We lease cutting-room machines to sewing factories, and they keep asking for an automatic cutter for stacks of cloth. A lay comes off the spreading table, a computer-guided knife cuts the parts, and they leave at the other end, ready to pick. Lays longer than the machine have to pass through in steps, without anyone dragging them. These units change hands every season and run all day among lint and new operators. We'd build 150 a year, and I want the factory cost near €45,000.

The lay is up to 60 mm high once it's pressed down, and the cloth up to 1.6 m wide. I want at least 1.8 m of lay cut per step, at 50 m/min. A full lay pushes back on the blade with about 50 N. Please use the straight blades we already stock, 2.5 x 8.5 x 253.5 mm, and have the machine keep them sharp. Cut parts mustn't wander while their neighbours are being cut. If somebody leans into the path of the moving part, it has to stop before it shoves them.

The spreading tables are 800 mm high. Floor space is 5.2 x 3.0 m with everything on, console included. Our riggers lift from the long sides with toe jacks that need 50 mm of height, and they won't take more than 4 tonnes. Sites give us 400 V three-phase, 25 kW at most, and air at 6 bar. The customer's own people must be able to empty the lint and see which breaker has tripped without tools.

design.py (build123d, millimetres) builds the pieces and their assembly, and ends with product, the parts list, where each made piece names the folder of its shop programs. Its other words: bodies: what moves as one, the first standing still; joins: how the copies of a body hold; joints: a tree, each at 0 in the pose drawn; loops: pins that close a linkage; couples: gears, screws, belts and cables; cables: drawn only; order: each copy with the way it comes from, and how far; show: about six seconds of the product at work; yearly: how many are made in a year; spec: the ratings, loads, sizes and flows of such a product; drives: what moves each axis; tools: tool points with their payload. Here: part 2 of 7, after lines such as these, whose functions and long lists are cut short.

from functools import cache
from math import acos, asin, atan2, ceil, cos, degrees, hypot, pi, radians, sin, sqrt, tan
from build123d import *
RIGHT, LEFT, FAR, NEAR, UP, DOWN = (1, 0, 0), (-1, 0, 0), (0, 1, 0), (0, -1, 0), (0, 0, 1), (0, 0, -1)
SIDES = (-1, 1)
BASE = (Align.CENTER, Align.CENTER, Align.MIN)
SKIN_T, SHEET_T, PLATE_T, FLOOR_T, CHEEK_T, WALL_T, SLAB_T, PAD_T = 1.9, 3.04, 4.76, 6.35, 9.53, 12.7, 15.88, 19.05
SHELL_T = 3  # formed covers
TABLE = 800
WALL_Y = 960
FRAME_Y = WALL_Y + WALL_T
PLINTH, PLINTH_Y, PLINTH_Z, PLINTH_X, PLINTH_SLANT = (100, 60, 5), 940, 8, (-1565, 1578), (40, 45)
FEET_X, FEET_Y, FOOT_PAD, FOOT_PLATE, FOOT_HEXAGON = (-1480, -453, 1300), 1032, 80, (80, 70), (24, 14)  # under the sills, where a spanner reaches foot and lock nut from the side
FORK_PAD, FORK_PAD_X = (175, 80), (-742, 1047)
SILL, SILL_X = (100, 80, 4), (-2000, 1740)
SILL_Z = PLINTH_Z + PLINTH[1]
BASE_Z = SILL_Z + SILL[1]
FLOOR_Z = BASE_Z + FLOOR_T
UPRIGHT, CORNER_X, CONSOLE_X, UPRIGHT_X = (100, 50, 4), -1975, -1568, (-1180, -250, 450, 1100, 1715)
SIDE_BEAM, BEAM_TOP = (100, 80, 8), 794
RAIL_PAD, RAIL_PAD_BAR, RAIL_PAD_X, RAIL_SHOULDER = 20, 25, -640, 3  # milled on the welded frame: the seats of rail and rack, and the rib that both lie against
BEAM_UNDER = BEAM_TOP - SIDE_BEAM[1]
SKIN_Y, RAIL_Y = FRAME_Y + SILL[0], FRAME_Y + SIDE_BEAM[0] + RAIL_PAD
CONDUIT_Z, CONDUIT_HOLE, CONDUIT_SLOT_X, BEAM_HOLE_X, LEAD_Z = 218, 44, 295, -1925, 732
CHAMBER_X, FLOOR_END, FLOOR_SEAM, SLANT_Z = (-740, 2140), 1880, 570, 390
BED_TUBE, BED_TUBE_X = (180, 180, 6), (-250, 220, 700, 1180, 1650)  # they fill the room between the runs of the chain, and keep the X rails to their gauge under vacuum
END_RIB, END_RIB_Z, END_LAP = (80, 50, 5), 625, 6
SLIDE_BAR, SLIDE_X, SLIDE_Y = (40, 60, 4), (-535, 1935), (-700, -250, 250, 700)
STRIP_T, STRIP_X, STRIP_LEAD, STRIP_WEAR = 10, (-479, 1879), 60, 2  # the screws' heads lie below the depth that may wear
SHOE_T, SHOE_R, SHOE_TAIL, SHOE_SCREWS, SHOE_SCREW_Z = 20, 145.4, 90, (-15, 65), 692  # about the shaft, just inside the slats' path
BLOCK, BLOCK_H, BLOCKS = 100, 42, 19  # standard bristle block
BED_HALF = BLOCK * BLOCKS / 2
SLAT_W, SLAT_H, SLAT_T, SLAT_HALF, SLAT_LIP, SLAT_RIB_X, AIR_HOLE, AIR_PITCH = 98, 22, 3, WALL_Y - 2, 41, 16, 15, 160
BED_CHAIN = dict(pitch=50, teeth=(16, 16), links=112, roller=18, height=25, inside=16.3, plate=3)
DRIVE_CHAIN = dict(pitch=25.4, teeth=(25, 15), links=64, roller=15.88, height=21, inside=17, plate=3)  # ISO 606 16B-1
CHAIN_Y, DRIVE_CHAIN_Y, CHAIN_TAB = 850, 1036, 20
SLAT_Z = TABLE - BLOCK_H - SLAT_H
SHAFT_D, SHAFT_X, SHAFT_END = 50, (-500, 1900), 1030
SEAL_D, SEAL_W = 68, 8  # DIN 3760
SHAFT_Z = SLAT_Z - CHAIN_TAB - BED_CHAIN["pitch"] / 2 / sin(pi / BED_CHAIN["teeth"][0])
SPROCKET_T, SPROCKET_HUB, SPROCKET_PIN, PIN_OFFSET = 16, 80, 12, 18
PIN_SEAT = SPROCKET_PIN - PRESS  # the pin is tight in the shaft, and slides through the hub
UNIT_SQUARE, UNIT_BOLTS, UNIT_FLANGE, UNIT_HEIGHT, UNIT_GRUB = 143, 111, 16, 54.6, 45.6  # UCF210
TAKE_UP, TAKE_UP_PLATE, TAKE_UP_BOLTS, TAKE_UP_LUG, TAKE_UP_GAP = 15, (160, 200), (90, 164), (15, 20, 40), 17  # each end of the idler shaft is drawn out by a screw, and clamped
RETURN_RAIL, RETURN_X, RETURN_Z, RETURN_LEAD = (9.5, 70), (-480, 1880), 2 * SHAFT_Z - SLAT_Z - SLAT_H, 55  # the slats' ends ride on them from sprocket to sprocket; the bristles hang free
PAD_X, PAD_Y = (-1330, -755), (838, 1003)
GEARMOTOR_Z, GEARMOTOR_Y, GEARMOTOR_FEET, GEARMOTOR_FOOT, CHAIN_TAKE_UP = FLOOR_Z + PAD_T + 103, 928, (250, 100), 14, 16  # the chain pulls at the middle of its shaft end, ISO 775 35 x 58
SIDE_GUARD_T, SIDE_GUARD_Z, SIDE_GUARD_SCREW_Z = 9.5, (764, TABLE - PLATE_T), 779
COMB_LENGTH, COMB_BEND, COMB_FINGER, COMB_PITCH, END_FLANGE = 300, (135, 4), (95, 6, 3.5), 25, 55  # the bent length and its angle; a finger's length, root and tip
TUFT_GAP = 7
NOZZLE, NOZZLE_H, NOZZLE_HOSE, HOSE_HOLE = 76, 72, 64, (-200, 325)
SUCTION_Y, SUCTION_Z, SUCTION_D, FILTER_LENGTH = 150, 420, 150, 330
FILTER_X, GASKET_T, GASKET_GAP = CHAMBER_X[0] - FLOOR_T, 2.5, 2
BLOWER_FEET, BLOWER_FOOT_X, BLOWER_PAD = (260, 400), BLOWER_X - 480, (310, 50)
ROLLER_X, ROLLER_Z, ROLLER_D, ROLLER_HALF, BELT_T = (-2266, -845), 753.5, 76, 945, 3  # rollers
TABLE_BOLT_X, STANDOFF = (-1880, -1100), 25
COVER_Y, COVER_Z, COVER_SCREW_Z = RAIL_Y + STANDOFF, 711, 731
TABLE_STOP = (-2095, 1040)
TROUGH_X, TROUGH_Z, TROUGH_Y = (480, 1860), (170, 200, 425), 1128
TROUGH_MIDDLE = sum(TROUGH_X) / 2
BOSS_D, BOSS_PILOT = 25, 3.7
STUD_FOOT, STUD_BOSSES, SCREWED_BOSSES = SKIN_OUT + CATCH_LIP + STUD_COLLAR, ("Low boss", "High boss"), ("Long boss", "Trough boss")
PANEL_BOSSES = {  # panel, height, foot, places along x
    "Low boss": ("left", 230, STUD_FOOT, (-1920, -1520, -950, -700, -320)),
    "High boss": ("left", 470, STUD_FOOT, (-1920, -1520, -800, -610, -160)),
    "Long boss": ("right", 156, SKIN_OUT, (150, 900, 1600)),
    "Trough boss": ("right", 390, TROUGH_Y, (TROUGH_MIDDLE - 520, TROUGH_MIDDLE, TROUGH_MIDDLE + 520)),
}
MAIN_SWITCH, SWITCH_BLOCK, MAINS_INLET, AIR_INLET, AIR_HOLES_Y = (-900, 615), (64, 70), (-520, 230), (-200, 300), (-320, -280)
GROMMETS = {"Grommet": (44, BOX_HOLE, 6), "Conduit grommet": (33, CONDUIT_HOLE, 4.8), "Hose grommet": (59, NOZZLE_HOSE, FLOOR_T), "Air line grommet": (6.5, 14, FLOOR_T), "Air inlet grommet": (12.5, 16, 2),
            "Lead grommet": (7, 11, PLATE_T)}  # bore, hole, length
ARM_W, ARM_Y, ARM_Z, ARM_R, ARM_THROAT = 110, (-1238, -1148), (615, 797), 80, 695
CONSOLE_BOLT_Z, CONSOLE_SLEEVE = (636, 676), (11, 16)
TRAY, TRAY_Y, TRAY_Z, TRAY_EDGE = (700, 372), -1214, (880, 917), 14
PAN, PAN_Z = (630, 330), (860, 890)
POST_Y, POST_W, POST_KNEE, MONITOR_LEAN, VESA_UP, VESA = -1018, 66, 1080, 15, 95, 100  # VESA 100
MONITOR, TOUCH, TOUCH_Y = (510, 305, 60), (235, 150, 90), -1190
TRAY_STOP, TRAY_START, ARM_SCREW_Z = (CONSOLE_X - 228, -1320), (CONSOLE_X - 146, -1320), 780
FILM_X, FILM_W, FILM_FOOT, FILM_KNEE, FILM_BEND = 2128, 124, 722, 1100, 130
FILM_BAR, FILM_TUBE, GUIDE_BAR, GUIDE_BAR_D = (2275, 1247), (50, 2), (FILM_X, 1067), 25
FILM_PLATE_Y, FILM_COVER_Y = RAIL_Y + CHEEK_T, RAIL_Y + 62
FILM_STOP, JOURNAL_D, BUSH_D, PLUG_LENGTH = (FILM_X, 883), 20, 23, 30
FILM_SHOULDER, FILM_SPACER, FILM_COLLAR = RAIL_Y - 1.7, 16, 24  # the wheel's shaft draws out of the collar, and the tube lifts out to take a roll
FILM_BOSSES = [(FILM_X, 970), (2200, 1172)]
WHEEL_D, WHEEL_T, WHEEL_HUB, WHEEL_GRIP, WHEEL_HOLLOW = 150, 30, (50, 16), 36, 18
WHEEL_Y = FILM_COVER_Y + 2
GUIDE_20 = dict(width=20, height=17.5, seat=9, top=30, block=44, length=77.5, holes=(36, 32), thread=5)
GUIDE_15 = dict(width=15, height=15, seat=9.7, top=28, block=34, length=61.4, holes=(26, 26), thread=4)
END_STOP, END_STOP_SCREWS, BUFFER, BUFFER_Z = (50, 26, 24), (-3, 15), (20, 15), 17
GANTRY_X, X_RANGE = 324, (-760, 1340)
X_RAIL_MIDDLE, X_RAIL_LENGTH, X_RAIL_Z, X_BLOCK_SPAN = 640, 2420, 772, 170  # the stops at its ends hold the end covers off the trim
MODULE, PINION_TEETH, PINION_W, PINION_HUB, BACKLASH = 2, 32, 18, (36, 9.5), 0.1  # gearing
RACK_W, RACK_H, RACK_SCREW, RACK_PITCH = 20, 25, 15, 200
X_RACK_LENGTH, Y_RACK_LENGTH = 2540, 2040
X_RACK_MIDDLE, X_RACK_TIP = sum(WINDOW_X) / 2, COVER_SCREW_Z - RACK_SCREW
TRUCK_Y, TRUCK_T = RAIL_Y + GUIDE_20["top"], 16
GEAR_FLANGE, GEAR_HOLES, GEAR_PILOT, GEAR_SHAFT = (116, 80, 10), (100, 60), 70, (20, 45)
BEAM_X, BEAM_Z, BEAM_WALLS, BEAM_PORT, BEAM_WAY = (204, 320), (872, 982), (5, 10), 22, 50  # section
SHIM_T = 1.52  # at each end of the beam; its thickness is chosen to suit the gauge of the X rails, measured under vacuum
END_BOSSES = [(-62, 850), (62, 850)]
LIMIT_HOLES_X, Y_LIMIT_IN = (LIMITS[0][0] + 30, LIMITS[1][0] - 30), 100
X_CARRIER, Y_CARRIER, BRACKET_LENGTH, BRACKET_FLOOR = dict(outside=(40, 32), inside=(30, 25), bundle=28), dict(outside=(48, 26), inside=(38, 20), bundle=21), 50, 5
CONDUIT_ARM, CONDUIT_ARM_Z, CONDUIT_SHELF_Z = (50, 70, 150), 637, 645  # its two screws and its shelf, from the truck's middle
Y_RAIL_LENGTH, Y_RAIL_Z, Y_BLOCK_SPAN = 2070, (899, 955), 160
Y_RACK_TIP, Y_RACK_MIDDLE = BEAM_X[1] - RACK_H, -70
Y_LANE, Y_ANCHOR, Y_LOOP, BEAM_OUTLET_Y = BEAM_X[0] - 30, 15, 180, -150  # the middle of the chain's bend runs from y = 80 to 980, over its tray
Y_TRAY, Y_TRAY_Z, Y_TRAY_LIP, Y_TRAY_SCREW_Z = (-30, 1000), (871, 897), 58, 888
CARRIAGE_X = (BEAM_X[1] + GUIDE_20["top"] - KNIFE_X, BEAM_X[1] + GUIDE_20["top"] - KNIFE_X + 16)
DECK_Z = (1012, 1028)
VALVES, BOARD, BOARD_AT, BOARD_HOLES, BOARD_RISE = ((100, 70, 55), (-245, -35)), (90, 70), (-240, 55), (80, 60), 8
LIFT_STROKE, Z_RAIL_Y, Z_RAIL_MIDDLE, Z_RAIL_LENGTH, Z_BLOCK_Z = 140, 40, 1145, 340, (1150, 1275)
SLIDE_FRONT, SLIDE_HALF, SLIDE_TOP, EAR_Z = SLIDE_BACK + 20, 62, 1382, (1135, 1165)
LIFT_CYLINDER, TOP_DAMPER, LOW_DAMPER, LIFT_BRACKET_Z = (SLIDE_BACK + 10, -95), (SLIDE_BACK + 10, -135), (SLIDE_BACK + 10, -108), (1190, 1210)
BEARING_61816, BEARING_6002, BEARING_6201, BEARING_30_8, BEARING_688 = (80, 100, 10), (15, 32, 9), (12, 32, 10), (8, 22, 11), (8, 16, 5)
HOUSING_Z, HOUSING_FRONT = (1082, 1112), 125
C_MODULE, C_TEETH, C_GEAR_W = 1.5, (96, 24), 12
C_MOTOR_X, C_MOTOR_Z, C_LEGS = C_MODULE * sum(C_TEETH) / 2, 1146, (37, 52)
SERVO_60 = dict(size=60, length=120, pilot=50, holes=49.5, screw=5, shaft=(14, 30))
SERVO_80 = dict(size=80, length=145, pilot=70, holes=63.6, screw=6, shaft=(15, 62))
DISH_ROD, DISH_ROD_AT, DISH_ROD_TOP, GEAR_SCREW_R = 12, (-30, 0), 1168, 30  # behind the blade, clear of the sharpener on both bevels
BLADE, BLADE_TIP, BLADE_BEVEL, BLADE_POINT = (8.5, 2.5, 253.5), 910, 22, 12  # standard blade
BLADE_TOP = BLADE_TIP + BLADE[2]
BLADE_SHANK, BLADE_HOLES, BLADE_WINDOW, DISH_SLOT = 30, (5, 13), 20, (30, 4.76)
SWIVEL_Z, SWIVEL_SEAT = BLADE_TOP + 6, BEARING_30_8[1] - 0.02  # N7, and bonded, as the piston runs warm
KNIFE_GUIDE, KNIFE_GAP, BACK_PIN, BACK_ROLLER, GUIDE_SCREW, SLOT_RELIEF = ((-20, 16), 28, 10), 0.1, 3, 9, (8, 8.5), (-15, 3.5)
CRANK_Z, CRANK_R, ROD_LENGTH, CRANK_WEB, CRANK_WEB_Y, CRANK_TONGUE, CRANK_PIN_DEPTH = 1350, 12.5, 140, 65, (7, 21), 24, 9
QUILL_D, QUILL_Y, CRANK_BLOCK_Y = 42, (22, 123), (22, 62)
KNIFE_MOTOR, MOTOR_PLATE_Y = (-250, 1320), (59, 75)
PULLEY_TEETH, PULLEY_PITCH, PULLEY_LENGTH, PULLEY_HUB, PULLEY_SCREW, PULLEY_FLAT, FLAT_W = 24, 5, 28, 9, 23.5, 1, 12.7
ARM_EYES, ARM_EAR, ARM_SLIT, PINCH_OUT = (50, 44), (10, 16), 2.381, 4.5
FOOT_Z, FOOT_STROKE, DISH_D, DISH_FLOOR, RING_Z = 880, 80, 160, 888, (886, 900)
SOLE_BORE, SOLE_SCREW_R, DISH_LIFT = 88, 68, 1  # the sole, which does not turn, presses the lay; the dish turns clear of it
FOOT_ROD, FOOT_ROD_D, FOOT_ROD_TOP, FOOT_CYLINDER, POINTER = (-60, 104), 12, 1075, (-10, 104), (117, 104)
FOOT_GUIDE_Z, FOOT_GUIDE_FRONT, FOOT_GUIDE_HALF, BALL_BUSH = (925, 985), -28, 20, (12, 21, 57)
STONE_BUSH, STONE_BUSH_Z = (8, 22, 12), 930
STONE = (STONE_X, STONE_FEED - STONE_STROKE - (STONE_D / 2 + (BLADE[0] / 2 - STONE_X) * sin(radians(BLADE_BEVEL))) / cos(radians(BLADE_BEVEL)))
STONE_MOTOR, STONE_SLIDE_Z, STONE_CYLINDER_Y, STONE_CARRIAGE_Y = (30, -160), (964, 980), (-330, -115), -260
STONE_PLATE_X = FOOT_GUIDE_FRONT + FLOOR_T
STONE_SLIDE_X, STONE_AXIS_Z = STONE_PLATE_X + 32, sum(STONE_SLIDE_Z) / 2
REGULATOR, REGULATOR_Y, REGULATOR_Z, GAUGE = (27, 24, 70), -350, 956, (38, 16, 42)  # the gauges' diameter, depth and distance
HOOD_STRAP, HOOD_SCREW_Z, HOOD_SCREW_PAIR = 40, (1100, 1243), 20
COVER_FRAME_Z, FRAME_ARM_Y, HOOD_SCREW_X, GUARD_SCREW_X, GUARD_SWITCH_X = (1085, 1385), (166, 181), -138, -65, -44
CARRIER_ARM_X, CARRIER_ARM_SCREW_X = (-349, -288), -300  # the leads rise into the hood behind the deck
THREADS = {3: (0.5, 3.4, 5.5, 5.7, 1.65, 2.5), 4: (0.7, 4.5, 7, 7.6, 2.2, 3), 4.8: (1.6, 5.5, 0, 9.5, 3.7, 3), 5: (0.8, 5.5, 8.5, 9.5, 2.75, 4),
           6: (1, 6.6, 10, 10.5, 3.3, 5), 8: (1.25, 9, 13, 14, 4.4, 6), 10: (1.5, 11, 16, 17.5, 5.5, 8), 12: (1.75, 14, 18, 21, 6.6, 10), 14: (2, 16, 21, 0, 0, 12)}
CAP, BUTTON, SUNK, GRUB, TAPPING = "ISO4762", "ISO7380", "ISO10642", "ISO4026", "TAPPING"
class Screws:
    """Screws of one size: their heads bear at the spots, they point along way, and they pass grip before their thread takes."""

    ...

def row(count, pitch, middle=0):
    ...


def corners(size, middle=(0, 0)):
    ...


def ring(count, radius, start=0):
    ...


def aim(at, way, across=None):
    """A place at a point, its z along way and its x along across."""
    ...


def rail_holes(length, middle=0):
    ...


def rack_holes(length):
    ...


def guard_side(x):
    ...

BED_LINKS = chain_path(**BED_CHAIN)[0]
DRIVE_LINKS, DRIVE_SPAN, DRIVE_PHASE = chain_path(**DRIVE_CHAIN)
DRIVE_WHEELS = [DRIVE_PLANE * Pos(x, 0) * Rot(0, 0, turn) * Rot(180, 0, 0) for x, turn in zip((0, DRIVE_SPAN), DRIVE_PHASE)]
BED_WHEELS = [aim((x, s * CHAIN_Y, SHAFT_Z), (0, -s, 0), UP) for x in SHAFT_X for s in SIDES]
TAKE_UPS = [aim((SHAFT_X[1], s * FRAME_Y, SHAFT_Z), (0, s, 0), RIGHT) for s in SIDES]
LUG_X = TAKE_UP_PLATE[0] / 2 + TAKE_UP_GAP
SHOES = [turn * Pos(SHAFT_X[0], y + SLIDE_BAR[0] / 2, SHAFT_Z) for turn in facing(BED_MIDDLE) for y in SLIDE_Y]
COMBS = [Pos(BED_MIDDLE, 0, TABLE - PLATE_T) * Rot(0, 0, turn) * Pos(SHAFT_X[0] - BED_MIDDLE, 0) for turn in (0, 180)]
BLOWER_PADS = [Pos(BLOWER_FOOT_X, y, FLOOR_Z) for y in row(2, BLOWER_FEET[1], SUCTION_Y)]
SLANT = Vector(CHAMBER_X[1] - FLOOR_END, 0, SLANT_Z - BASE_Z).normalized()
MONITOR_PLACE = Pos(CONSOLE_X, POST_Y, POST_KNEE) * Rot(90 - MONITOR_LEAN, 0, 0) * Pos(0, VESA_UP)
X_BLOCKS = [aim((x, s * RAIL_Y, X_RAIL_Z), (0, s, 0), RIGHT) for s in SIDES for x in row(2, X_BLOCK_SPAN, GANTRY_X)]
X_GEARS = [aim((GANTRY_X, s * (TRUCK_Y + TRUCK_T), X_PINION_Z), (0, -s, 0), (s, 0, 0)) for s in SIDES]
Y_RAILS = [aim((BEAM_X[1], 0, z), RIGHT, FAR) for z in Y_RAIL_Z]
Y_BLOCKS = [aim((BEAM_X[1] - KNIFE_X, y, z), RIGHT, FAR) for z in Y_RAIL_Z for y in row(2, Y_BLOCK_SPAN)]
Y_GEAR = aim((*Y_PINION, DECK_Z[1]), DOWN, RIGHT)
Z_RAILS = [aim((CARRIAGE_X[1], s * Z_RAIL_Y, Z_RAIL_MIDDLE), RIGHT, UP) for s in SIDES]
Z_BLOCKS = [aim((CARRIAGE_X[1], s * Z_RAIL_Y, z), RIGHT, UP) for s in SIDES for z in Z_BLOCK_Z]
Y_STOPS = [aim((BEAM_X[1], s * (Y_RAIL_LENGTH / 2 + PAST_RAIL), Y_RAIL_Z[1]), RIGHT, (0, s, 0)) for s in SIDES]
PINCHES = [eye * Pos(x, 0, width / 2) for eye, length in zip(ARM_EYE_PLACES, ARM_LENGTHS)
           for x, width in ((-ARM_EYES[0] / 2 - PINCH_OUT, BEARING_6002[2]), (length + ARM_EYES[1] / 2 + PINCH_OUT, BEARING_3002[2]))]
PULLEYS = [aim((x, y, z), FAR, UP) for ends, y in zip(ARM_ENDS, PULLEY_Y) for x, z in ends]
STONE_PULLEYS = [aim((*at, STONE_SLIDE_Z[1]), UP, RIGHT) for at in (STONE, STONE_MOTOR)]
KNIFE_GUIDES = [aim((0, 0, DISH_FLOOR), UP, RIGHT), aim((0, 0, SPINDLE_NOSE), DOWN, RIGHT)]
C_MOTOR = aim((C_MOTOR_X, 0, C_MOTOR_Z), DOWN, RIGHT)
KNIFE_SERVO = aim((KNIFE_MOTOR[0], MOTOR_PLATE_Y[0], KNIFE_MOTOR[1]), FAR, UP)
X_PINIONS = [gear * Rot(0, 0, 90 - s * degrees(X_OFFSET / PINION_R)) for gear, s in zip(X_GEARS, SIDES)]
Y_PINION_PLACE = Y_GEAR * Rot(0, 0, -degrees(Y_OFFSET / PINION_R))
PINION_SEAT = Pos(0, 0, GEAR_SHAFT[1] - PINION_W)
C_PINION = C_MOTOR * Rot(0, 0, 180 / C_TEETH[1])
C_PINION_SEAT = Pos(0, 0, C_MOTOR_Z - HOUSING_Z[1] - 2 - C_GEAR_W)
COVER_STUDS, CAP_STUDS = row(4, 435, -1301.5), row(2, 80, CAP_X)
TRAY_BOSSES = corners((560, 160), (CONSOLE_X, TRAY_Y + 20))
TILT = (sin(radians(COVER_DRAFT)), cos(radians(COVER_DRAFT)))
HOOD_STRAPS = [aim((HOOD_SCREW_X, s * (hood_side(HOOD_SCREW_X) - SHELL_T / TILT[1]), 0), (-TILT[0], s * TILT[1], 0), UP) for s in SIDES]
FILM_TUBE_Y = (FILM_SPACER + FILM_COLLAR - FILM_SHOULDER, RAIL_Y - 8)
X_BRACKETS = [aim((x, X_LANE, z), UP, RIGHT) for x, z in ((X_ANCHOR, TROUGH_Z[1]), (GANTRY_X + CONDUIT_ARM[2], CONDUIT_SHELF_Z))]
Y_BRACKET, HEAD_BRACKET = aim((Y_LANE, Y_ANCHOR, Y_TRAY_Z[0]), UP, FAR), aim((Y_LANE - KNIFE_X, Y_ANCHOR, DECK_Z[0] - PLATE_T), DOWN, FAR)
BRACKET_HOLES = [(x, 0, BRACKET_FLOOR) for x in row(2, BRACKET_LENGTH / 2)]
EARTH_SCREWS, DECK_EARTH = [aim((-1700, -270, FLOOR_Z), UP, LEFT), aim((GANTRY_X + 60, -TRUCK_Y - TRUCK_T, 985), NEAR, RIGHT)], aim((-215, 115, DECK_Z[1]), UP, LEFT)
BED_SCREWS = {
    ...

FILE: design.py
    "Panel screw": Screws(TAPPING, 4.8, 19, SKIN_T, NEAR, [(x, SKIN_T - foot, z) for _, z, foot, xs in map(PANEL_BOSSES.get, SCREWED_BOSSES) for x in xs]).mirrored(),
    "Trough screw": Screws(TAPPING, 4.8, 13, SKIN_T, NEAR, [(x, -SKIN_Y, TROUGH_Z[0] + 14) for x in row(4, 400, TROUGH_MIDDLE)]).mirrored(),
    "Console bolt": Screws(CAP, 10, 110, UPRIGHT[0], NEAR, [(CONSOLE_X, -FRAME_Y, z) for z in CONSOLE_BOLT_Z]),
    "Arm screw": Screws(BUTTON, 5, 8, 0, FAR, [(CONSOLE_X, ARM_Y[0], ARM_SCREW_Z)]),
    "Tray screw": Screws(TAPPING, 4.8, 19, PLATE_T, UP, [(*at, PAN_Z[0]) for at in TRAY_BOSSES]),
    "Touch panel screw": Screws(BUTTON, 4, 10, SHELL_T, UP, [(x, TOUCH_Y + 30, TRAY_Z[1] - SHELL_T) for x in row(2, 150, CONSOLE_X)]),
    "Monitor screw": Screws(CAP, 4, 20, CHEEK_T, UP, [(*at, -CHEEK_T) for at in corners((VESA, VESA))]).on([MONITOR_PLACE]),
    "Film post screw": Screws(CAP, 8, 20, CHEEK_T, FAR, [(x, -FILM_PLATE_Y, z) for x, z in corners((30, 28), (FILM_X - 22, 762))]).mirrored(),
    "Guide bar screw": Screws(CAP, 8, 25, CHEEK_T, FAR, [(GUIDE_BAR[0], -FILM_PLATE_Y, GUIDE_BAR[1])]).mirrored(),
    "Film cover screw": Screws(TAPPING, 4.8, 25, CHEEK_T, NEAR, [(x, -RAIL_Y, z) for x, z in FILM_BOSSES]).mirrored(),
    "Hand wheel grub": Screws(GRUB, 6, 12, 0, DOWN, [(FILM_BAR[0], y, FILM_BAR[1] + JOURNAL_D / 2 + 12) for y in (-WHEEL_Y - WHEEL_HUB[1] / 2, FILM_TUBE_Y[0] - FILM_COLLAR / 2)]),
    "X block screw": Screws(CAP, 5, 16, 10.5, DOWN, [(*at, GUIDE_20["top"] + 10.5) for at in corners(GUIDE_20["holes"])]).on(X_BLOCKS),
    "X motor screw": Screws(CAP, 6, 20, GEAR_FLANGE[2], UP, [(*at, -GEAR_FLANGE[2]) for at in corners(GEAR_HOLES)]).on(X_GEARS),
    "X pinion grub": Screws(GRUB, 5, 5, 0, LEFT, [(17.5, 0, -PINION_HUB[1] / 2)]).on([place * PINION_SEAT for place in X_PINIONS]),
    "Beam screw": Screws(CAP, 8, 35, TRUCK_T + SHIM_T, FAR, [(x, -TRUCK_Y - TRUCK_T, z) for x, z in corners((BEAM_X[1] - BEAM_X[0] - BEAM_PORT - 2, BEAM_Z[1] - BEAM_Z[0] - BEAM_PORT - 2), (sum(BEAM_X) / 2, sum(BEAM_Z) / 2))]).mirrored(),
    "Y rail screw": Screws(CAP, 5, 20, GUIDE_20["seat"], DOWN, [(x, 0, GUIDE_20["seat"]) for x in rail_holes(Y_RAIL_LENGTH)]).on(Y_RAILS),
    "Y rack screw": Screws(SUNK, 6, 30, RACK_W, DOWN, [(Y_RACK_TIP + RACK_SCREW, Y_RACK_MIDDLE + y, BEAM_Z[1] + RACK_W) for y in rack_holes(Y_RACK_LENGTH)]),
    "Y stop screw": Screws(CAP, 6, 25, 14, DOWN, [(x, 0, 14) for x in END_STOP_SCREWS]).on(Y_STOPS),
    "Conduit arm screw": Screws(BUTTON, 5, 12, PLATE_T, NEAR, [(GANTRY_X + x, PLATE_T - TRUCK_Y, CONDUIT_ARM_Z) for x in CONDUIT_ARM[:2]]),
    "X bracket screw": Screws(SUNK, 4, 8, BRACKET_FLOOR, DOWN, BRACKET_HOLES).on(X_BRACKETS),
    "Carrier tray screw": Screws(BUTTON, 5, 10, SKIN_T, RIGHT, [(BEAM_X[0] - SKIN_T, y, Y_TRAY_SCREW_Z) for y in row(4, 320, sum(Y_TRAY) / 2)]),
    "Y bracket screw": Screws(SUNK, 4, 8, BRACKET_FLOOR, DOWN, BRACKET_HOLES).on([Y_BRACKET]),
    "End cover screw": Screws(TAPPING, 4.8, 32, TRUCK_T, NEAR, [(GANTRY_X + x, -TRUCK_Y, z) for x, z in END_BOSSES]).mirrored(),
}
HEAD_SCREWS = {
    "Y block screw": Screws(CAP, 5, 16, 10.5, DOWN, [(*at, GUIDE_20["top"] + 10.5) for at in corners(GUIDE_20["holes"])]).on(Y_BLOCKS),
    "Deck screw": Screws(CAP, 6, 30, 16, LEFT, [(CARRIAGE_X[1], y, sum(DECK_Z) / 2) for y in (-135, -75, 0, 90)]),
    "Y motor screw": Screws(CAP, 6, 20, GEAR_FLANGE[2], UP, [(*at, -GEAR_FLANGE[2]) for at in corners(GEAR_HOLES)]).on([Y_GEAR]),
    "Y pinion grub": Screws(GRUB, 5, 5, 0, LEFT, [(17.5, 0, -PINION_HUB[1] / 2)]).on([Y_PINION_PLACE * PINION_SEAT]),
    "Valve screw": Screws(CAP, 4, 10, 2, DOWN, [(x, VALVES[1][1], DECK_Z[1] + 2) for x in row(2, VALVES[0][0] + 12, VALVES[1][0])]),
    "Board screw": Screws(BUTTON, 3, 6, 1.6, DOWN, [(*at, DECK_Z[1] + BOARD_RISE + 1.6) for at in corners(BOARD_HOLES, BOARD_AT)]),
    "Carrier arm screw": Screws(BUTTON, 5, 12, PLATE_T, UP, [(CARRIER_ARM_SCREW_X, y, DECK_Z[0] - PLATE_T) for y in row(2, 30, Y_ANCHOR)]),
    "Head bracket screw": Screws(SUNK, 4, 8, BRACKET_FLOOR, DOWN, BRACKET_HOLES).on([HEAD_BRACKET]),
    "Deck earth screw": Screws(CAP, 5, 10, 1, DOWN, [(0, 0, 1)]).on([DECK_EARTH]),
    "Z rail screw": Screws(CAP, 4, 20, GUIDE_15["seat"], DOWN, [(x, 0, GUIDE_15["seat"]) for x in rail_holes(Z_RAIL_LENGTH)]).on(Z_RAILS),
    "Z block screw": Screws(CAP, 4, 20, 15.5, DOWN, [(*at, GUIDE_15["top"] + 15.5) for at in corners(GUIDE_15["holes"])]).on(Z_BLOCKS),
    "Lift bracket screw": Screws(CAP, 6, 25, 16, RIGHT, [(CARRIAGE_X[0], y, sum(LIFT_BRACKET_Z) / 2) for y in (-80, -135)]),
    "Housing screw": Screws(CAP, 6, 25, 13, RIGHT, [(SLIDE_FRONT - 13, y, sum(HOUSING_Z) / 2) for y in row(4, 32)]),
    "Gear screw": Screws(CAP, 5, 25, C_GEAR_W + 2, DOWN, [(*at, HOUSING_Z[1] + C_GEAR_W + 2) for at in ring(4, GEAR_SCREW_R, 45)]),
    "C bracket screw": Screws(CAP, 5, 45, C_MOTOR_Z - HOUSING_Z[1], DOWN, [(*at, C_MOTOR_Z) for at in corners((26, sum(C_LEGS)), (102, 0))]),
    "C motor screw": Screws(CAP, 5, 16, 8, UP, [(*at, -8) for at in corners((SERVO_60["holes"],) * 2)]).on([C_MOTOR]),
    "C pinion grub": Screws(GRUB, 4, 5, 0, LEFT, [(14, 0, -4.5)]).on([C_PINION * C_PINION_SEAT]),
    "Upper guide screw": Screws(SUNK, 4, 16, KNIFE_GUIDE[2], DOWN, [(GUIDE_SCREW[0], s * GUIDE_SCREW[1], KNIFE_GUIDE[2]) for s in SIDES]).on(KNIFE_GUIDES[1:]),
    "Lower guide screw": Screws(SUNK, 4, 16, KNIFE_GUIDE[2], DOWN, [(GUIDE_SCREW[0], s * GUIDE_SCREW[1], KNIFE_GUIDE[2]) for s in SIDES]).on(KNIFE_GUIDES[:1]),
    "Blade screw": Screws(BUTTON, 3, 8, BLADE[1], FAR, [(0, -BLADE[1] / 2, BLADE_TOP - z) for z in BLADE_HOLES]),
    "Swivel screw": Screws(BUTTON, 5, 8, 0.2, DOWN, [(0, 0, SWIVEL_Z + BEARING_30_8[2])]),
    "Crank pin screw": Screws(BUTTON, 8, 10, 0.2, FAR, [(0, -BEARING_6201[2] / 2, CRANK_Z - CRANK_R)]),
    "Crank block screw": Screws(CAP, 6, 25, 13, RIGHT, [(SLIDE_FRONT - 13, y, z) for y, z in corners((20, 36), (sum(CRANK_BLOCK_Y) / 2, CRANK_Z))]),
    "Motor plate screw": Screws(CAP, 5, 30, 16, LEFT, [(CARRIAGE_X[1], sum(MOTOR_PLATE_Y) / 2, z) for z in row(3, 34, KNIFE_MOTOR[1])]),
    "Knife motor screw": Screws(CAP, 6, 20, 8, UP, [(*at, -8) for at in corners((SERVO_80["holes"],) * 2)]).on([KNIFE_SERVO]),
    "Pulley grub": Screws(GRUB, 5, 6, 0, LEFT, [(BEARING_6002[0] / 2 - PULLEY_FLAT + 6, 0, PULLEY_SCREW)]).on(PULLEYS),
    "Pinch screw": Screws(CAP, 4, 16, (ARM_EAR[1] + ARM_SLIT) / 2, NEAR, [(0, ARM_EAR[1] / 2, 0)]).on(PINCHES),
    "Foot guide screw": Screws(CAP, 6, 30, 15, LEFT, [(CARRIAGE_X[1] + 15, -140, z) for z in row(2, 34, sum(FOOT_GUIDE_Z) / 2)]).mirrored(),
    "Foot arm screw": Screws(CAP, 6, 30, SLAB_T, UP, [(x, FOOT_ROD[1], FOOT_GUIDE_Z[0] - SLAB_T) for x in (-120, -92)]),
    "Foot rod screw": Screws(SUNK, 6, 25, RING_Z[1] - RING_Z[0], UP, [(FOOT_ROD[0], s * FOOT_ROD[1], RING_Z[0]) for s in SIDES]),
    "Dish rod screw": Screws(SUNK, 6, 20, DISH_FLOOR - FOOT_Z - DISH_LIFT, UP, [(*DISH_ROD_AT, FOOT_Z + DISH_LIFT)]),
    "Sole screw": Screws(SUNK, 4, 12, RING_Z[0] - FOOT_Z, UP, [(*at, FOOT_Z) for at in ring(4, SOLE_SCREW_R, 45)]),
    "Sharpener plate screw": Screws(CAP, 5, 16, FLOOR_T, LEFT, [(STONE_PLATE_X, y, z) for y, z in ((-93, 938), (-114, 938), (-100, 974))]),
    "Sharpener cylinder screw": Screws(CAP, 4, 16, 10, LEFT, [(STONE_PLATE_X + 10, y, STONE_AXIS_Z) for y in (STONE_CYLINDER_Y[0] + 7, STONE_CYLINDER_Y[1] - 7)]),
    "Sharpener slide screw": Screws(CAP, 5, 25, 19, LEFT, [(STONE_SLIDE_X + 19, y, STONE_AXIS_Z) for y in row(2, 34, STONE_CARRIAGE_Y)]),
    "Sharpener motor screw": Screws(CAP, 3, 16, 12, DOWN, [(STONE_MOTOR[0], y, STONE_SLIDE_Z[0] + 12) for y in row(2, 26, STONE_MOTOR[1])]),
    "Sharpener pulley grub": Screws(GRUB, 4, 6, 0, LEFT, [(10, 0, 5)]).on(STONE_PULLEYS),
    "Sleeve screw": Screws(BUTTON, 5, 8, 0.2, UP, [(*STONE, STONE_BUSH_Z)]),
    "Regulator screw": Screws(CAP, 4, 35, REGULATOR[0], LEFT, [(STONE_PLATE_X + REGULATOR[0], REGULATOR_Y, z) for z in row(2, 20, STONE_AXIS_Z)]),
    "Cover frame screw": Screws(CAP, 5, 25, 14, RIGHT, [(CARRIAGE_X[0] - 14, y, z) for z in COVER_FRAME_Z for y in row(2, 40)]),
    "Strap screw": Screws(SUNK, 5, 12, PLATE_T, DOWN, [(z, 0, 0) for z in COVER_FRAME_Z]).on(HOOD_STRAPS),
    "Hood screw": Screws(BUTTON, 4, 8, SHELL_T, DOWN, [(z, across, SHELL_T) for z in HOOD_SCREW_Z for across in row(2, HOOD_SCREW_PAIR)]).on(HOOD_STRAPS),
    "Guard screw": Screws(BUTTON, 5, 12, SHELL_T, (-TILT[0], TILT[1], 0), [(GUARD_SCREW_X, -guard_side(GUARD_SCREW_X), z) for z in COVER_FRAME_Z]).mirrored(),
}
SCREWS = BED_SCREWS | HEAD_SCREWS


# ======== Features, for use inside a BuildPart ========

def flat(z):
    return Plane.XY.offset(z)


def side(y):
    """A sketch plane in (x, z) that faces the operator."""
    return Plane.XZ.offset(-y)


def end(x):
    return Plane.YZ.offset(x)


def outline(points, plane=Plane.XY, inset=0):
    """A sketch through corners (u, v) or (u, v, radius)."""
    with BuildSketch() as sketch:
        Polygon(*[point[:2] for point in points], align=None)
        for u, v, radius in [point for point in points if len(point) == 3]:
            fillet(sketch.vertices().sort_by_distance((u, v, 0))[0], radius)
        if inset:
            offset(amount=-inset, kind=Kind.INTERSECTION)
    return plane * sketch.sketch


def folded(line, thickness, radius, plane):
    """The section of a bent sheet: it lies to the left of the line, whose corners may name their own inside radius."""
    points, face, back = [Vector(point[:2]) for point in line], [], []
    ways = [(b - a).normalized() for a, b in zip(points, points[1:])]
    for point, given, a, b in zip(points, line, ways[:1] + ways, ways + ways[-1:]):
        shifted, turn = point + Vector(-a.Y - b.Y, a.X + b.X) * (thickness / (1 + a.dot(b))), a.cross(b).Z
        inside = given[2] if len(given) == 3 else radius
        bend = abs(turn) > 1e-6
        face.append((point.X, point.Y, inside + thickness * (turn > 0))[:2 + bend])
        back.append((shifted.X, shifted.Y, inside + thickness * (turn < 0))[:2 + bend])
    return outline(face + back[::-1], plane)


def block(x, y, z, mode=Mode.ADD):
    with Locations((sum(x) / 2, sum(y) / 2, sum(z) / 2)):
        Box(abs(x[1] - x[0]), abs(y[1] - y[0]), abs(z[1] - z[0]), mode=mode)


def both(half):
    return -half, half


def boss(spots, way, d, length, mode=Mode.ADD):
    with Locations(*[aim(spot, way) for spot in spots]):
        Cylinder(d / 2, length, align=BASE, mode=mode)


def drill(spots, way, d, depth, lead=0):
    boss(spots, way, d, depth, Mode.SUBTRACT)
    if lead:
        with Locations(*[aim(spot, way) for spot in spots]):
            Cone(d / 2 + lead, d / 2, lead, align=BASE, mode=Mode.SUBTRACT)


def seats(name, piece, place):
    """Those screws of a set that come near the piece, as places in its own coordinates."""
    screws, room = SCREWS[name], piece.part.bounding_box()
    spots = [place.inverse() * aim(spot, way) for spot, way in screws.seats]
    near = lambda p: all(lo - 1 <= v <= hi + 1 for lo, v, hi in zip(room.min, p, room.max))
    return [spot for spot in spots if any(near((spot * Pos(0, 0, z)).position) for z in (0, screws.grip))]


def clearance(piece, *names, place=Location(), sunk=0):
    """Clearance holes for these screws, countersunk if their heads ask it, counterbored if they lie sunk."""
    for name in names:
        screws = SCREWS[name]
        with Locations(*seats(name, piece, place)):
            Cylinder(THREADS[screws.size][1] / 2, screws.grip, align=BASE, mode=Mode.SUBTRACT)
            if screws.kind == SUNK:
                Cone(1.12 * screws.size, screws.size / 2, 0.62 * screws.size, align=BASE, mode=Mode.SUBTRACT)
            if sunk:
                Cylinder(THREADS[screws.size][2] / 2 + 0.75 + 1.5 * (screws.kind == SUNK), sunk, align=(Align.CENTER, Align.CENTER, Align.MAX), mode=Mode.SUBTRACT)


def tapped(piece, *names, place=Location(), depth=None):
    """Tapped holes for these screws: three and a half pitches past the tip, or to the depth given."""
    for name in names:
        screws = SCREWS[name]
        with Locations(*[spot * Pos(0, 0, screws.grip) for spot in seats(name, piece, place)]):
            Cylinder((BOSS_PILOT if screws.kind == TAPPING else screws.size) / 2, depth or screws.length - screws.grip + 3.5 * THREADS[screws.size][0], align=BASE, mode=Mode.SUBTRACT)


def chamfered(profile):
    """A turned profile of corners (r, z) or (r, z, chamfer), as plain corners."""
    points = []
    for before, corner, after in zip(profile[-1:] + profile, profile, profile[1:] + profile[:1]):
        here = Vector(corner[:2])
        points += [here + (Vector(other[:2]) - here).normalized() * corner[2] for other in (before, after)] if len(corner) == 3 else [here]
    return [(point.X, point.Y) for point in points]


def turned(profile):
    revolve(outline(chamfered(profile), Plane.XZ), Axis.Z)


def box_section(tube, plane):
    width, height, wall = tube
    with BuildSketch() as section:
        RectangleRounded(width, height, 1.5 * wall)
        RectangleRounded(width - 2 * wall, height - 2 * wall, 0.5 * wall, mode=Mode.SUBTRACT)
    return plane * section.sketch


def gear_section(module, teeth, plane):
    """Involute teeth at 20 degrees, the first one on the x axis."""
    pitch = module * teeth / 2
    base, root, tip = pitch * cos(radians(20)), pitch - 1.25 * module, pitch + module
    involute = lambda r: tan(acos(min(base / r, 1))) - acos(min(base / r, 1))
    half = lambda r: degrees((pi * module / 2 - BACKLASH) / (2 * pitch) + involute(pitch) - involute(r))
    radii = [root, (2 * root + tip) / 3, (root + 2 * tip) / 3, tip]
    flank = [(r, -half(r)) for r in radii] + [(r, half(r)) for r in radii[::-1]]
    return outline([(r * cos(radians(a + 360 * k / teeth)), r * sin(radians(a + 360 * k / teeth))) for k in range(teeth) for r, a in flank], plane)


def wall_plane(a, b, draft, foot, inset):
    """The plane of a cover's wall that rises from the rim a to b, (x, z) at y = foot, toward the operator; its normal points inward."""
    along = Vector(b[0] - a[0], 0, b[1] - a[1]).normalized()
    inward = Vector(-along.Z, 0, along.X) * cos(radians(draft)) + Vector(FAR) * sin(radians(draft))
    return Plane(Vector(a[0], foot, a[1]) + inward * inset, z_dir=inward)


def hollowed(body, rim, inside=SHELL_T):
    """A formed cover: its body less the forming tool, trimmed at the rim."""
    add(body(0))
    add(body(inside), mode=Mode.SUBTRACT)
    split(bisect_by=rim)


def far_twin(piece):
    with BuildPart() as twin:
        add(mirror(piece, about=Plane.XZ, mode=Mode.PRIVATE))
    return twin.part


# ======== Frame and chamber ========

def make_plinth_beam():
    with BuildPart() as beam:
        extrude(box_section(PLINTH, end(PLINTH_X[0] - 100)), PLINTH_X[1] - PLINTH_X[0] + 200)
        for x, slant, keep in zip(PLINTH_X, PLINTH_SLANT, (Keep.TOP, Keep.BOTTOM)):
            split(bisect_by=Plane((x, 0, 0), z_dir=(cos(radians(slant)), 0, sin(radians(slant)))), keep=keep)
    return beam.part


def make_foot_plate():
    with BuildPart() as plate:
        with BuildSketch():
            RectangleRounded(*FOOT_PLATE, 5)
        extrude(amount=WALL_T)
        Hole(16 / 2)  # M16
    return plate.part


def make_fork_pad():
    with BuildPart() as pad:
        with BuildSketch():
            RectangleRounded(*FORK_PAD, 3)
        extrude(amount=CHEEK_T)
    return pad.part


def make_near_sill():
    with BuildPart() as sill:
        extrude(box_section(SILL, Plane((SILL_X[0], SILL[0] / 2 - SKIN_Y, SILL_Z + SILL[1] / 2), FAR, RIGHT)), SILL_X[1] - SILL_X[0])
        tapped(sill, "Skin screw", depth=SILL[2])
        drill([(x, -FEET_Y, SILL_Z) for x in FEET_X], UP, 18, SILL[2])
    return sill.part


def make_far_sill():
    return far_twin(make_near_sill())


def make_cross_tube():
    with BuildPart() as tube:
        extrude(box_section(SILL, Plane.XZ), FRAME_Y, both=True)
    return tube.part


def upright_place(x, s):
    if (x, s) == (UPRIGHT_X[0], 1):  # this one stands flat against the skin, to leave the gearmotor its room
        return Pos(x, SKIN_Y - UPRIGHT[1] / 2, BASE_Z)
    return Pos(x, s * (FRAME_Y + UPRIGHT[0] / 2), BASE_Z) * Rot(0, 0, 90 * s)


def make_upright():
    with BuildPart() as tube:
        extrude(box_section(UPRIGHT, Plane.XY), BEAM_UNDER - BASE_Z)
        for s in SIDES:
            tapped(tube, "Skin screw", place=upright_place(UPRIGHT_X[0], s), depth=UPRIGHT[2])
        drill([(0, -UPRIGHT[1] / 2, CONDUIT_Z - BASE_Z)], FAR, CONDUIT_HOLE, UPRIGHT[1])
    return tube.part


def make_corner_upright():
    place = upright_place(CORNER_X, -1)
    with BuildPart() as tube:
        extrude(box_section(UPRIGHT, Plane.XY), BEAM_UNDER - BASE_Z)
        tapped(tube, "Skin screw", place=place, depth=UPRIGHT[2])
        tapped(tube, "End panel screw", place=place, depth=UPRIGHT[1])  # through both walls, so that it serves either corner
    return tube.part


def make_console_upright():
    with BuildPart() as tube:
        extrude(box_section(UPRIGHT, Plane.XY), BEAM_UNDER - BASE_Z)
        drill([(UPRIGHT[0] / 2, 0, z - BASE_Z) for z in CONSOLE_BOLT_Z], LEFT, CONSOLE_SLEEVE[1], UPRIGHT[0])
    return tube.part


def make_console_sleeve():  # keeps the bolt from crushing the upright
    return make_sleeve(*CONSOLE_SLEEVE, UPRIGHT[0])


def make_near_side_beam():
    with BuildPart() as beam:
        extrude(box_section(SIDE_BEAM, Plane((SILL_X[0], SIDE_BEAM[0] / 2 - SKIN_Y, BEAM_TOP - SIDE_BEAM[1] / 2), FAR, RIGHT)), CHAMBER_X[1] - SILL_X[0])
        drill([(x, -SKIN_Y, COVER_SCREW_Z) for x in COVER_STUDS], FAR, 5, SIDE_BEAM[2])  # M5
        clearance(beam, "Table bolt")
        drill([(x, -SKIN_Y, ROLLER_Z) for x in TABLE_BOLT_X], FAR, 15, SIDE_BEAM[2])  # the bolts go in here, and bear on the inner wall
        drill([(x, -TABLE_STOP[1], BEAM_UNDER) for x in (BEAM_HOLE_X, *LIMIT_HOLES_X)], UP, 20, SIDE_BEAM[2])  # leads of stop buttons and limit switches
    return beam.part

def make_far_side_beam():
    return far_twin(make_near_side_beam())


def make_near_rail_pad():
    with BuildPart() as pad:
        block((RAIL_PAD_X, CHAMBER_X[1]), (-RAIL_Y, -SKIN_Y), (BEAM_UNDER, BEAM_TOP))
        block(row(2, X_RAIL_LENGTH, X_RAIL_MIDDLE), (-RAIL_Y - RAIL_SHOULDER, -RAIL_Y), (X_RACK_TIP + RACK_H, X_RAIL_Z - GUIDE_20["width"] / 2))
        tapped(pad, "X rail screw", "X rack screw", "X stop screw", "Film post screw")
        drill([(x, -RAIL_Y, COVER_SCREW_Z) for x in CAP_STUDS], FAR, 5, 12)  # M5
    return pad.part


def make_far_rail_pad():
    return far_twin(make_near_rail_pad())


def make_chamber_wall():
    with BuildPart() as wall:
        extrude(outline([(CHAMBER_X[0], BASE_Z), (FLOOR_END, BASE_Z), (CHAMBER_X[1], SLANT_Z, 10), (CHAMBER_X[1], BEAM_TOP), (CHAMBER_X[0], BEAM_TOP)], side(-WALL_Y)), WALL_T)
        drill([(SHAFT_X[0], -FRAME_Y, SHAFT_Z)], FAR, SEAL_D, WALL_T)
        with BuildSketch(side(-WALL_Y)):
            with Locations((SHAFT_X[1] + TAKE_UP / 2, SHAFT_Z)):
                SlotCenterToCenter(TAKE_UP, SHAFT_D + 4)
        extrude(amount=WALL_T, mode=Mode.SUBTRACT)
        tapped(wall, "Bearing unit screw", "Take up bolt", "Side guard screw", "Return rail screw", depth=WALL_T)
        tapped(wall, "Left end screw", "Right end screw")
    return wall.part


def make_take_up_plate():  # it carries the seal, and covers the wall's slot
    with BuildPart() as plate:
        with BuildSketch():
            RectangleRounded(*TAKE_UP_PLATE, 8)
            with Locations(*corners(TAKE_UP_BOLTS, (-TAKE_UP / 2, 0))):
                SlotCenterToCenter(TAKE_UP, 13, mode=Mode.SUBTRACT)
        extrude(amount=SLAB_T)
        Hole(SEAL_D / 2)
        tapped(plate, "Bearing unit screw", place=TAKE_UPS[0], depth=SLAB_T)
        tapped(plate, "Take up screw", place=TAKE_UPS[0], depth=38)
    return plate.part


def make_take_up_lug():
    thickness, height, width = TAKE_UP_LUG
    with BuildPart() as lug:
        block((LUG_X, LUG_X + thickness), both(width / 2), (0, height))
        clearance(lug, "Take up screw", place=TAKE_UPS[0])
    return lug.part


def floor_sheet(x, *screws):
    with BuildPart() as sheet:
        block(x, both(WALL_Y), (BASE_Z, FLOOR_Z))
        tapped(sheet, *screws, depth=FLOOR_T)
    return sheet.part


def make_bay_floor():
    return floor_sheet((SILL_X[0], FILTER_X - 1), "Silencer screw", "Mounting plate screw", "Control box screw", "Air unit screw", "Earth screw")


def make_blower_pad():
    with BuildPart() as pad:
        with BuildSketch():
            RectangleRounded(*BLOWER_PAD, 10)
        extrude(amount=PAD_T)
        tapped(pad, "Blower screw", place=BLOWER_PADS[0], depth=PAD_T)
    return pad.part


def make_gearmotor_pad():
    with BuildPart() as pad:
        with BuildSketch(flat(FLOOR_Z)):
            with Locations((sum(PAD_X) / 2, sum(PAD_Y) / 2)):
                RectangleRounded(PAD_X[1] - PAD_X[0], PAD_Y[1] - PAD_Y[0], 10)
        extrude(amount=PAD_T)
        tapped(pad, "Gearmotor screw", depth=PAD_T)
    return pad.part


def make_left_floor():
    return floor_sheet((CHAMBER_X[0], FLOOR_SEAM), "Cleaner rail screw")


def make_right_floor():
    return floor_sheet((FLOOR_SEAM, FLOOR_END))


def make_bed_tube():
    with BuildPart() as tube:
        extrude(box_section(BED_TUBE, Plane.XZ), WALL_Y, both=True)
    return tube.part


def make_slide_bar():
    with BuildPart() as bar:
        extrude(box_section(SLIDE_BAR, Plane((SLIDE_X[0], 0, SLAT_Z - STRIP_T - SLIDE_BAR[1] / 2), FAR, RIGHT)), SLIDE_X[1] - SLIDE_X[0])
        tapped(bar, "Wear strip screw", "Shoe screw", place=Pos(0, SLIDE_Y[0]), depth=SLIDE_BAR[2])
    return bar.part


def ramped(span, z, lead, plane):
    """The side of a bar whose top is bevelled at both ends; the span is measured at half its height."""
    slope = (z[1] - z[0]) / 2 * tan(radians(lead))
    return outline([(span[0] - slope, z[0]), (span[1] + slope, z[0]), (span[1] - slope, z[1]), (span[0] + slope, z[1])], plane)


def make_wear_strip():
    with BuildPart() as strip:
        extrude(ramped(STRIP_X, (SLAT_Z - STRIP_T, SLAT_Z), STRIP_LEAD, Plane.XZ), 15, both=True)
        clearance(strip, "Wear strip screw", place=Pos(0, SLIDE_Y[0]), sunk=STRIP_WEAR)
    return strip.part


def make_nose_shoe():  # carries the slats round the sprockets, and lifts them to the wear strip's bevel
    low = SLAT_Z - STRIP_T - SLIDE_BAR[1] - SHAFT_Z
    with BuildPart() as shoe:
        with BuildSketch(side(SHOE_T)):
            Circle(SHOE_R)
            Rectangle(SHOE_R, SHOE_R, align=(Align.MIN, Align.MIN))
            add(outline([(-SHOE_R, low), (SHOE_TAIL, low), (SHOE_TAIL, SHOE_R + 1), (-SHOE_R, SHOE_R + 1)]), mode=Mode.INTERSECT)
        extrude(amount=SHOE_T)
        clearance(shoe, "Shoe screw", place=SHOES[0])
    return shoe.part


def make_side_guard():
    with BuildPart() as guard:
        block(CHAMBER_X, (-WALL_Y, SIDE_GUARD_T - WALL_Y), SIDE_GUARD_Z)
        clearance(guard, "Side guard screw")
    return guard.part


def make_return_rail():
    width, height = RETURN_RAIL
    with BuildPart() as rail:
        extrude(ramped(RETURN_X, (RETURN_Z - height, RETURN_Z), RETURN_LEAD, side(width - WALL_Y)), width)
        clearance(rail, "Return rail screw")
    return rail.part


def make_end_rib():
    with BuildPart() as tube:
        extrude(box_section(END_RIB, Plane.XZ), BED_HALF, both=True)
    return tube.part


def make_left_chamber_end():  # the vacuum draws it against the edges of both walls and the floor
    top = TABLE - PLATE_T
    with BuildPart() as plate:
        extrude(folded([(CHAMBER_X[0], BASE_Z), (CHAMBER_X[0], top), (CHAMBER_X[0] - END_FLANGE, top)], FLOOR_T, 8, Plane.XZ), FRAME_Y - 0.3, both=True)
        for s in SIDES:  # room for the table covers
            block((CHAMBER_X[0] - END_FLANGE, CHAMBER_X[0]), (s * (WALL_Y - 1), s * RAIL_Y), (top - 20, TABLE), Mode.SUBTRACT)
        drill([(FILTER_X, SUCTION_Y, SUCTION_Z)], RIGHT, SUCTION_D + 50, FLOOR_T)
        drill([(FILTER_X, -SUCTION_Y, SUCTION_Z)], RIGHT, 12, FLOOR_T)  # M12 x 1, for the pressure sensor
        drill([(FILTER_X, *HOSE_HOLE)], RIGHT, NOZZLE_HOSE, FLOOR_T)
        drill([(FILTER_X, y, CONDUIT_Z) for y in AIR_HOLES_Y], RIGHT, GROMMETS["Air line grommet"][1], FLOOR_T)
        clearance(plate, "Left end screw")
        tapped(plate, "Filter screw", "Comb screw", depth=FLOOR_T)
    return plate.part


def make_right_chamber_end():
    top, foot = TABLE - PLATE_T, (FLOOR_END - END_LAP * SLANT.X, BASE_Z - END_LAP * SLANT.Z)  # it laps the floor's edge
    with BuildPart() as plate:
        extrude(folded([(CHAMBER_X[1] + END_FLANGE, top), (CHAMBER_X[1], top), (CHAMBER_X[1], SLANT_Z), foot], FLOOR_T, 8, Plane.XZ), SKIN_Y - 1, both=True)
        drill([(CHAMBER_X[1], -TABLE_STOP[1], LEAD_Z)], RIGHT, GROMMETS["Lead grommet"][1], FLOOR_T)  # lead of the stop button
        clearance(plate, "Right end screw")
        tapped(plate, "Comb screw", depth=FLOOR_T)
    return plate.part


def make_comb():  # its fingers begin over the shaft, 9 under the bristles' tips, and rise out of them
    (bent, angle), (length, root, tip) = COMB_BEND, COMB_FINGER
    ramp = Pos(-bent, 0) * Rot(0, angle, 0)
    nose, half = (ramp * Pos(bent, 0)).position, [(COMB_PITCH - width) / 2 for width in (root, tip)]
    gap = outline([(bent - length, -half[0], 8), (bent + 1, -half[1]), (bent + 1, half[1]), (bent - length, half[0], 8)])
    with BuildPart() as comb:
        extrude(folded([(-COMB_LENGTH, 0), (-bent, 0), (nose.X, nose.Z)], PLATE_T, 8, Plane.XZ), WALL_Y - 1, both=True)
        with BuildSketch(Plane(ramp)):
            with GridLocations(1, COMB_PITCH, 1, int(2 * BED_HALF // COMB_PITCH)):
                add(gap)
            with Locations(*[(bent - length, s * BED_HALF) for s in SIDES]):
                Rectangle(length + 1, COMB_PITCH, align=(Align.MIN, Align.CENTER))
        extrude(amount=2 * PLATE_T, both=True, mode=Mode.SUBTRACT)
        for s in SIDES:  # the bent part lies between the side guards
            block((-bent - 15, 0), (s * BED_HALF, s * WALL_Y), both(20), Mode.SUBTRACT)
        clearance(comb, "Comb screw", place=COMBS[0])
    return comb.part


# ======== Conveyor ========

def conveyor_shaft(x, near_end, far_end, wheels):
    with BuildPart() as shaft:
        boss([(0, -near_end, 0)], FAR, SHAFT_D, near_end + far_end)
        with Locations(*[Pos(-x, 0, -SHAFT_Z) * wheel * Pos(0, 0, PIN_OFFSET) * Rot(0, 90, 0) for wheel in wheels]):
            Cylinder(PIN_SEAT / 2, SHAFT_D, mode=Mode.SUBTRACT)
    return shaft.part


def make_drive_shaft():
    return conveyor_shaft(SHAFT_X[0], SHAFT_END, DRIVE_CHAIN_Y + PIN_OFFSET + 12, BED_WHEELS[:2] + DRIVE_WHEELS[:1])


def make_idler_shaft():
    return conveyor_shaft(SHAFT_X[1], SHAFT_END + 16, SHAFT_END + 16, BED_WHEELS[2:])


def make_slat():
    half, lip = SLAT_W / 2, SLAT_H - 2.5
    section = [(half, 0), (half, SLAT_H), (SLAT_LIP, SLAT_H), (SLAT_LIP, lip), (half - SLAT_T, lip), (half - SLAT_T, SLAT_T),
               (SLAT_RIB_X + SLAT_T, SLAT_T), (SLAT_RIB_X + SLAT_T, SLAT_H), (SLAT_RIB_X, SLAT_H), (SLAT_RIB_X, SLAT_T)]
    with BuildPart() as slat:
        extrude(outline(section + [(-x, z) for x, z in section[::-1]], Plane.XZ), SLAT_HALF, both=True)
        drill([(0, y, SLAT_T) for y in row(10, AIR_PITCH)], DOWN, AIR_HOLE, SLAT_T)
        drill([(0, s * CHAIN_Y, SLAT_T) for s in SIDES], DOWN, THREADS[6][1], SLAT_T)
    return slat.part


def make_bristle_row():  # one slat's blocks as one piece; their bristles, which give way to blade and comb, are drawn as solid tufts, and the air holes between them are left out
    leg, barb = SLAT_LIP - 0.2, SLAT_H - 2.6
    with BuildPart() as blocks:
        block(both(BLOCK / 2 - 0.5), both(BED_HALF), (SLAT_H, SLAT_H + 6))
        with BuildSketch(flat(SLAT_H + 6)):
            with GridLocations(BLOCK / 2, COMB_PITCH, 2, int(2 * BED_HALF // COMB_PITCH)):
                Rectangle(BLOCK / 2 - 3, COMB_PITCH - TUFT_GAP)
        extrude(amount=BLOCK_H - 6)
        boss([(0, y, SLAT_H) for y in row(4, 3 * AIR_PITCH)], DOWN, AIR_HOLE - 0.2, SLAT_H - 0.5)  # pegs that place the row
        for s in SIDES:
            extrude(outline([(s * x, z) for x, z in [(leg - 1.5, SLAT_H), (leg - 1.5, barb - 3), (leg - 0.5, barb - 3), (leg + 0.7, barb), (leg, barb), (leg, SLAT_H)]], Plane.XZ), BED_HALF, both=True)
    return blocks.part


def roller_chain(chain, places, tab=0):
    pitch, inside, plate = chain["pitch"], chain["inside"] / 2, chain["plate"]
    pins = [(s * pitch / 2, 0) for s in SIDES]
    with BuildPart() as inner:
        with BuildSketch(flat(inside), flat(-inside - plate)):
            SlotCenterToCenter(pitch, chain["height"])
        extrude(amount=plate)
        boss([(*pin, -inside) for pin in pins], UP, chain["roller"], 2 * inside)
    with BuildPart() as outer:
        with BuildSketch(flat(inside + plate), flat(-inside - 2 * plate)):
            SlotCenterToCenter(pitch, chain["height"])
        extrude(amount=plate)
        if tab:
            block(both(10), (0, tab), both(inside + 2 * plate))
            block(both(10), (0, tab - 6), both(inside + plate), Mode.SUBTRACT)
            drill([(0, tab, 0)], NEAR, 6, 6)
    return Part(Compound([solid.moved(place) for k, place in enumerate(places) for solid in (outer, inner)[k % 2].solids()]).wrapped)


def make_bed_chain():
    return roller_chain(BED_CHAIN, BED_LINKS, CHAIN_TAB)


def make_drive_chain():
    return roller_chain(DRIVE_CHAIN, DRIVE_LINKS)


def sprocket(chain, teeth, bore=SHAFT_D, hub=SPROCKET_HUB):
    radius, seat = chain["pitch"] / 2 / sin(pi / teeth), chain["roller"] / 2 + 0.3
    with BuildPart() as wheel:
        with BuildSketch():
            Circle(radius + 0.8 * seat)
            with PolarLocations(radius, teeth):
                Circle(seat, mode=Mode.SUBTRACT)
                Polygon((-0.3 * seat, -0.95 * seat), (seat, -1.4 * seat), (seat, 1.4 * seat), (-0.3 * seat, 0.95 * seat), align=None, mode=Mode.SUBTRACT)
        extrude(amount=SPROCKET_T / 2, both=True)
        boss([(0, 0, 0)], UP, hub, PIN_OFFSET + 10)
        Hole(bore / 2)
        if bore == SHAFT_D:
            drill([(hub / 2, 0, PIN_OFFSET)], LEFT, SPROCKET_PIN, hub)
        else:
            block((0, bore / 2 + 3.3), both(5), both(hub), Mode.SUBTRACT)
            drill([(hub / 2, 0, PIN_OFFSET)], LEFT, 8, hub / 2)
    return wheel.part


def make_bed_sprocket():
    return sprocket(BED_CHAIN, BED_CHAIN["teeth"][0])


def make_drive_sprocket():
    return sprocket(DRIVE_CHAIN, DRIVE_CHAIN["teeth"][0])


def make_motor_sprocket():
    return sprocket(DRIVE_CHAIN, DRIVE_CHAIN["teeth"][1], 35, 62)


def make_bearing_unit():
    with BuildPart() as housing:
        with BuildSketch():
            RectangleRounded(UNIT_SQUARE, UNIT_SQUARE, 14)
        extrude(amount=UNIT_FLANGE)
        Cylinder(55, 40, align=BASE)
        Hole(33)
        drill([(*at, 0) for at in corners((UNIT_BOLTS, UNIT_BOLTS))], UP, THREADS[14][1], UNIT_FLANGE)
        boss([(0, 0, 10)], UP, 74, 24, Mode.SUBTRACT)
    return housing.part


def make_bearing_unit_ring():  # with one of its two grub screws
    with BuildPart() as inner:
        turned([(SHAFT_D / 2, 3), (32.9, 3), (32.9, 10.05), (36.95, 10.05), (36.95, 33.95), (32.9, 33.95), (32.9, UNIT_HEIGHT), (SHAFT_D / 2, UNIT_HEIGHT)])
        drill([(33, 0, UNIT_GRUB)], LEFT, 8, 12)
    return inner.part


def make_gearmotor():
    with BuildPart() as case:
        block(both(GEARMOTOR_FEET[0] / 2 + 25), both(72), (-103, GEARMOTOR_FOOT - 103))
        with BuildSketch(side(70)):
            with Locations((0, 24)):
                RectangleRounded(206, 238, 30)
        extrude(amount=140)
        boss([(0, 70, 0)], FAR, 110, 8)
        boss([(-103, 0, 90)], LEFT, 160, 330)
        block((-300, -190), both(50), (160, 215))
        drill([(0, 78, 0)], NEAR, 35.1, 120)
        with BuildSketch(flat(-103)):  # it slides on these to tighten the chain
            with GridLocations(*GEARMOTOR_FEET, 2, 2):
                SlotCenterToCenter(CHAIN_TAKE_UP, 13)
        extrude(amount=GEARMOTOR_FOOT, mode=Mode.SUBTRACT)
    return case.part


def keyed_shaft(d, z, key_z, key):
    with BuildPart() as shaft:
        boss([(0, 0, z[0])], UP, d, z[1] - z[0])
        block((0, d / 2 + key[1]), both(key[0] / 2 - 0.01), key_z)
    return shaft.part


def make_gearmotor_shaft():
    return keyed_shaft(35, (GEARMOTOR_Y - DRIVE_CHAIN_Y - 41.9, PIN_OFFSET + 10), (-SPROCKET_T / 2, PIN_OFFSET + 10), (10, 3))
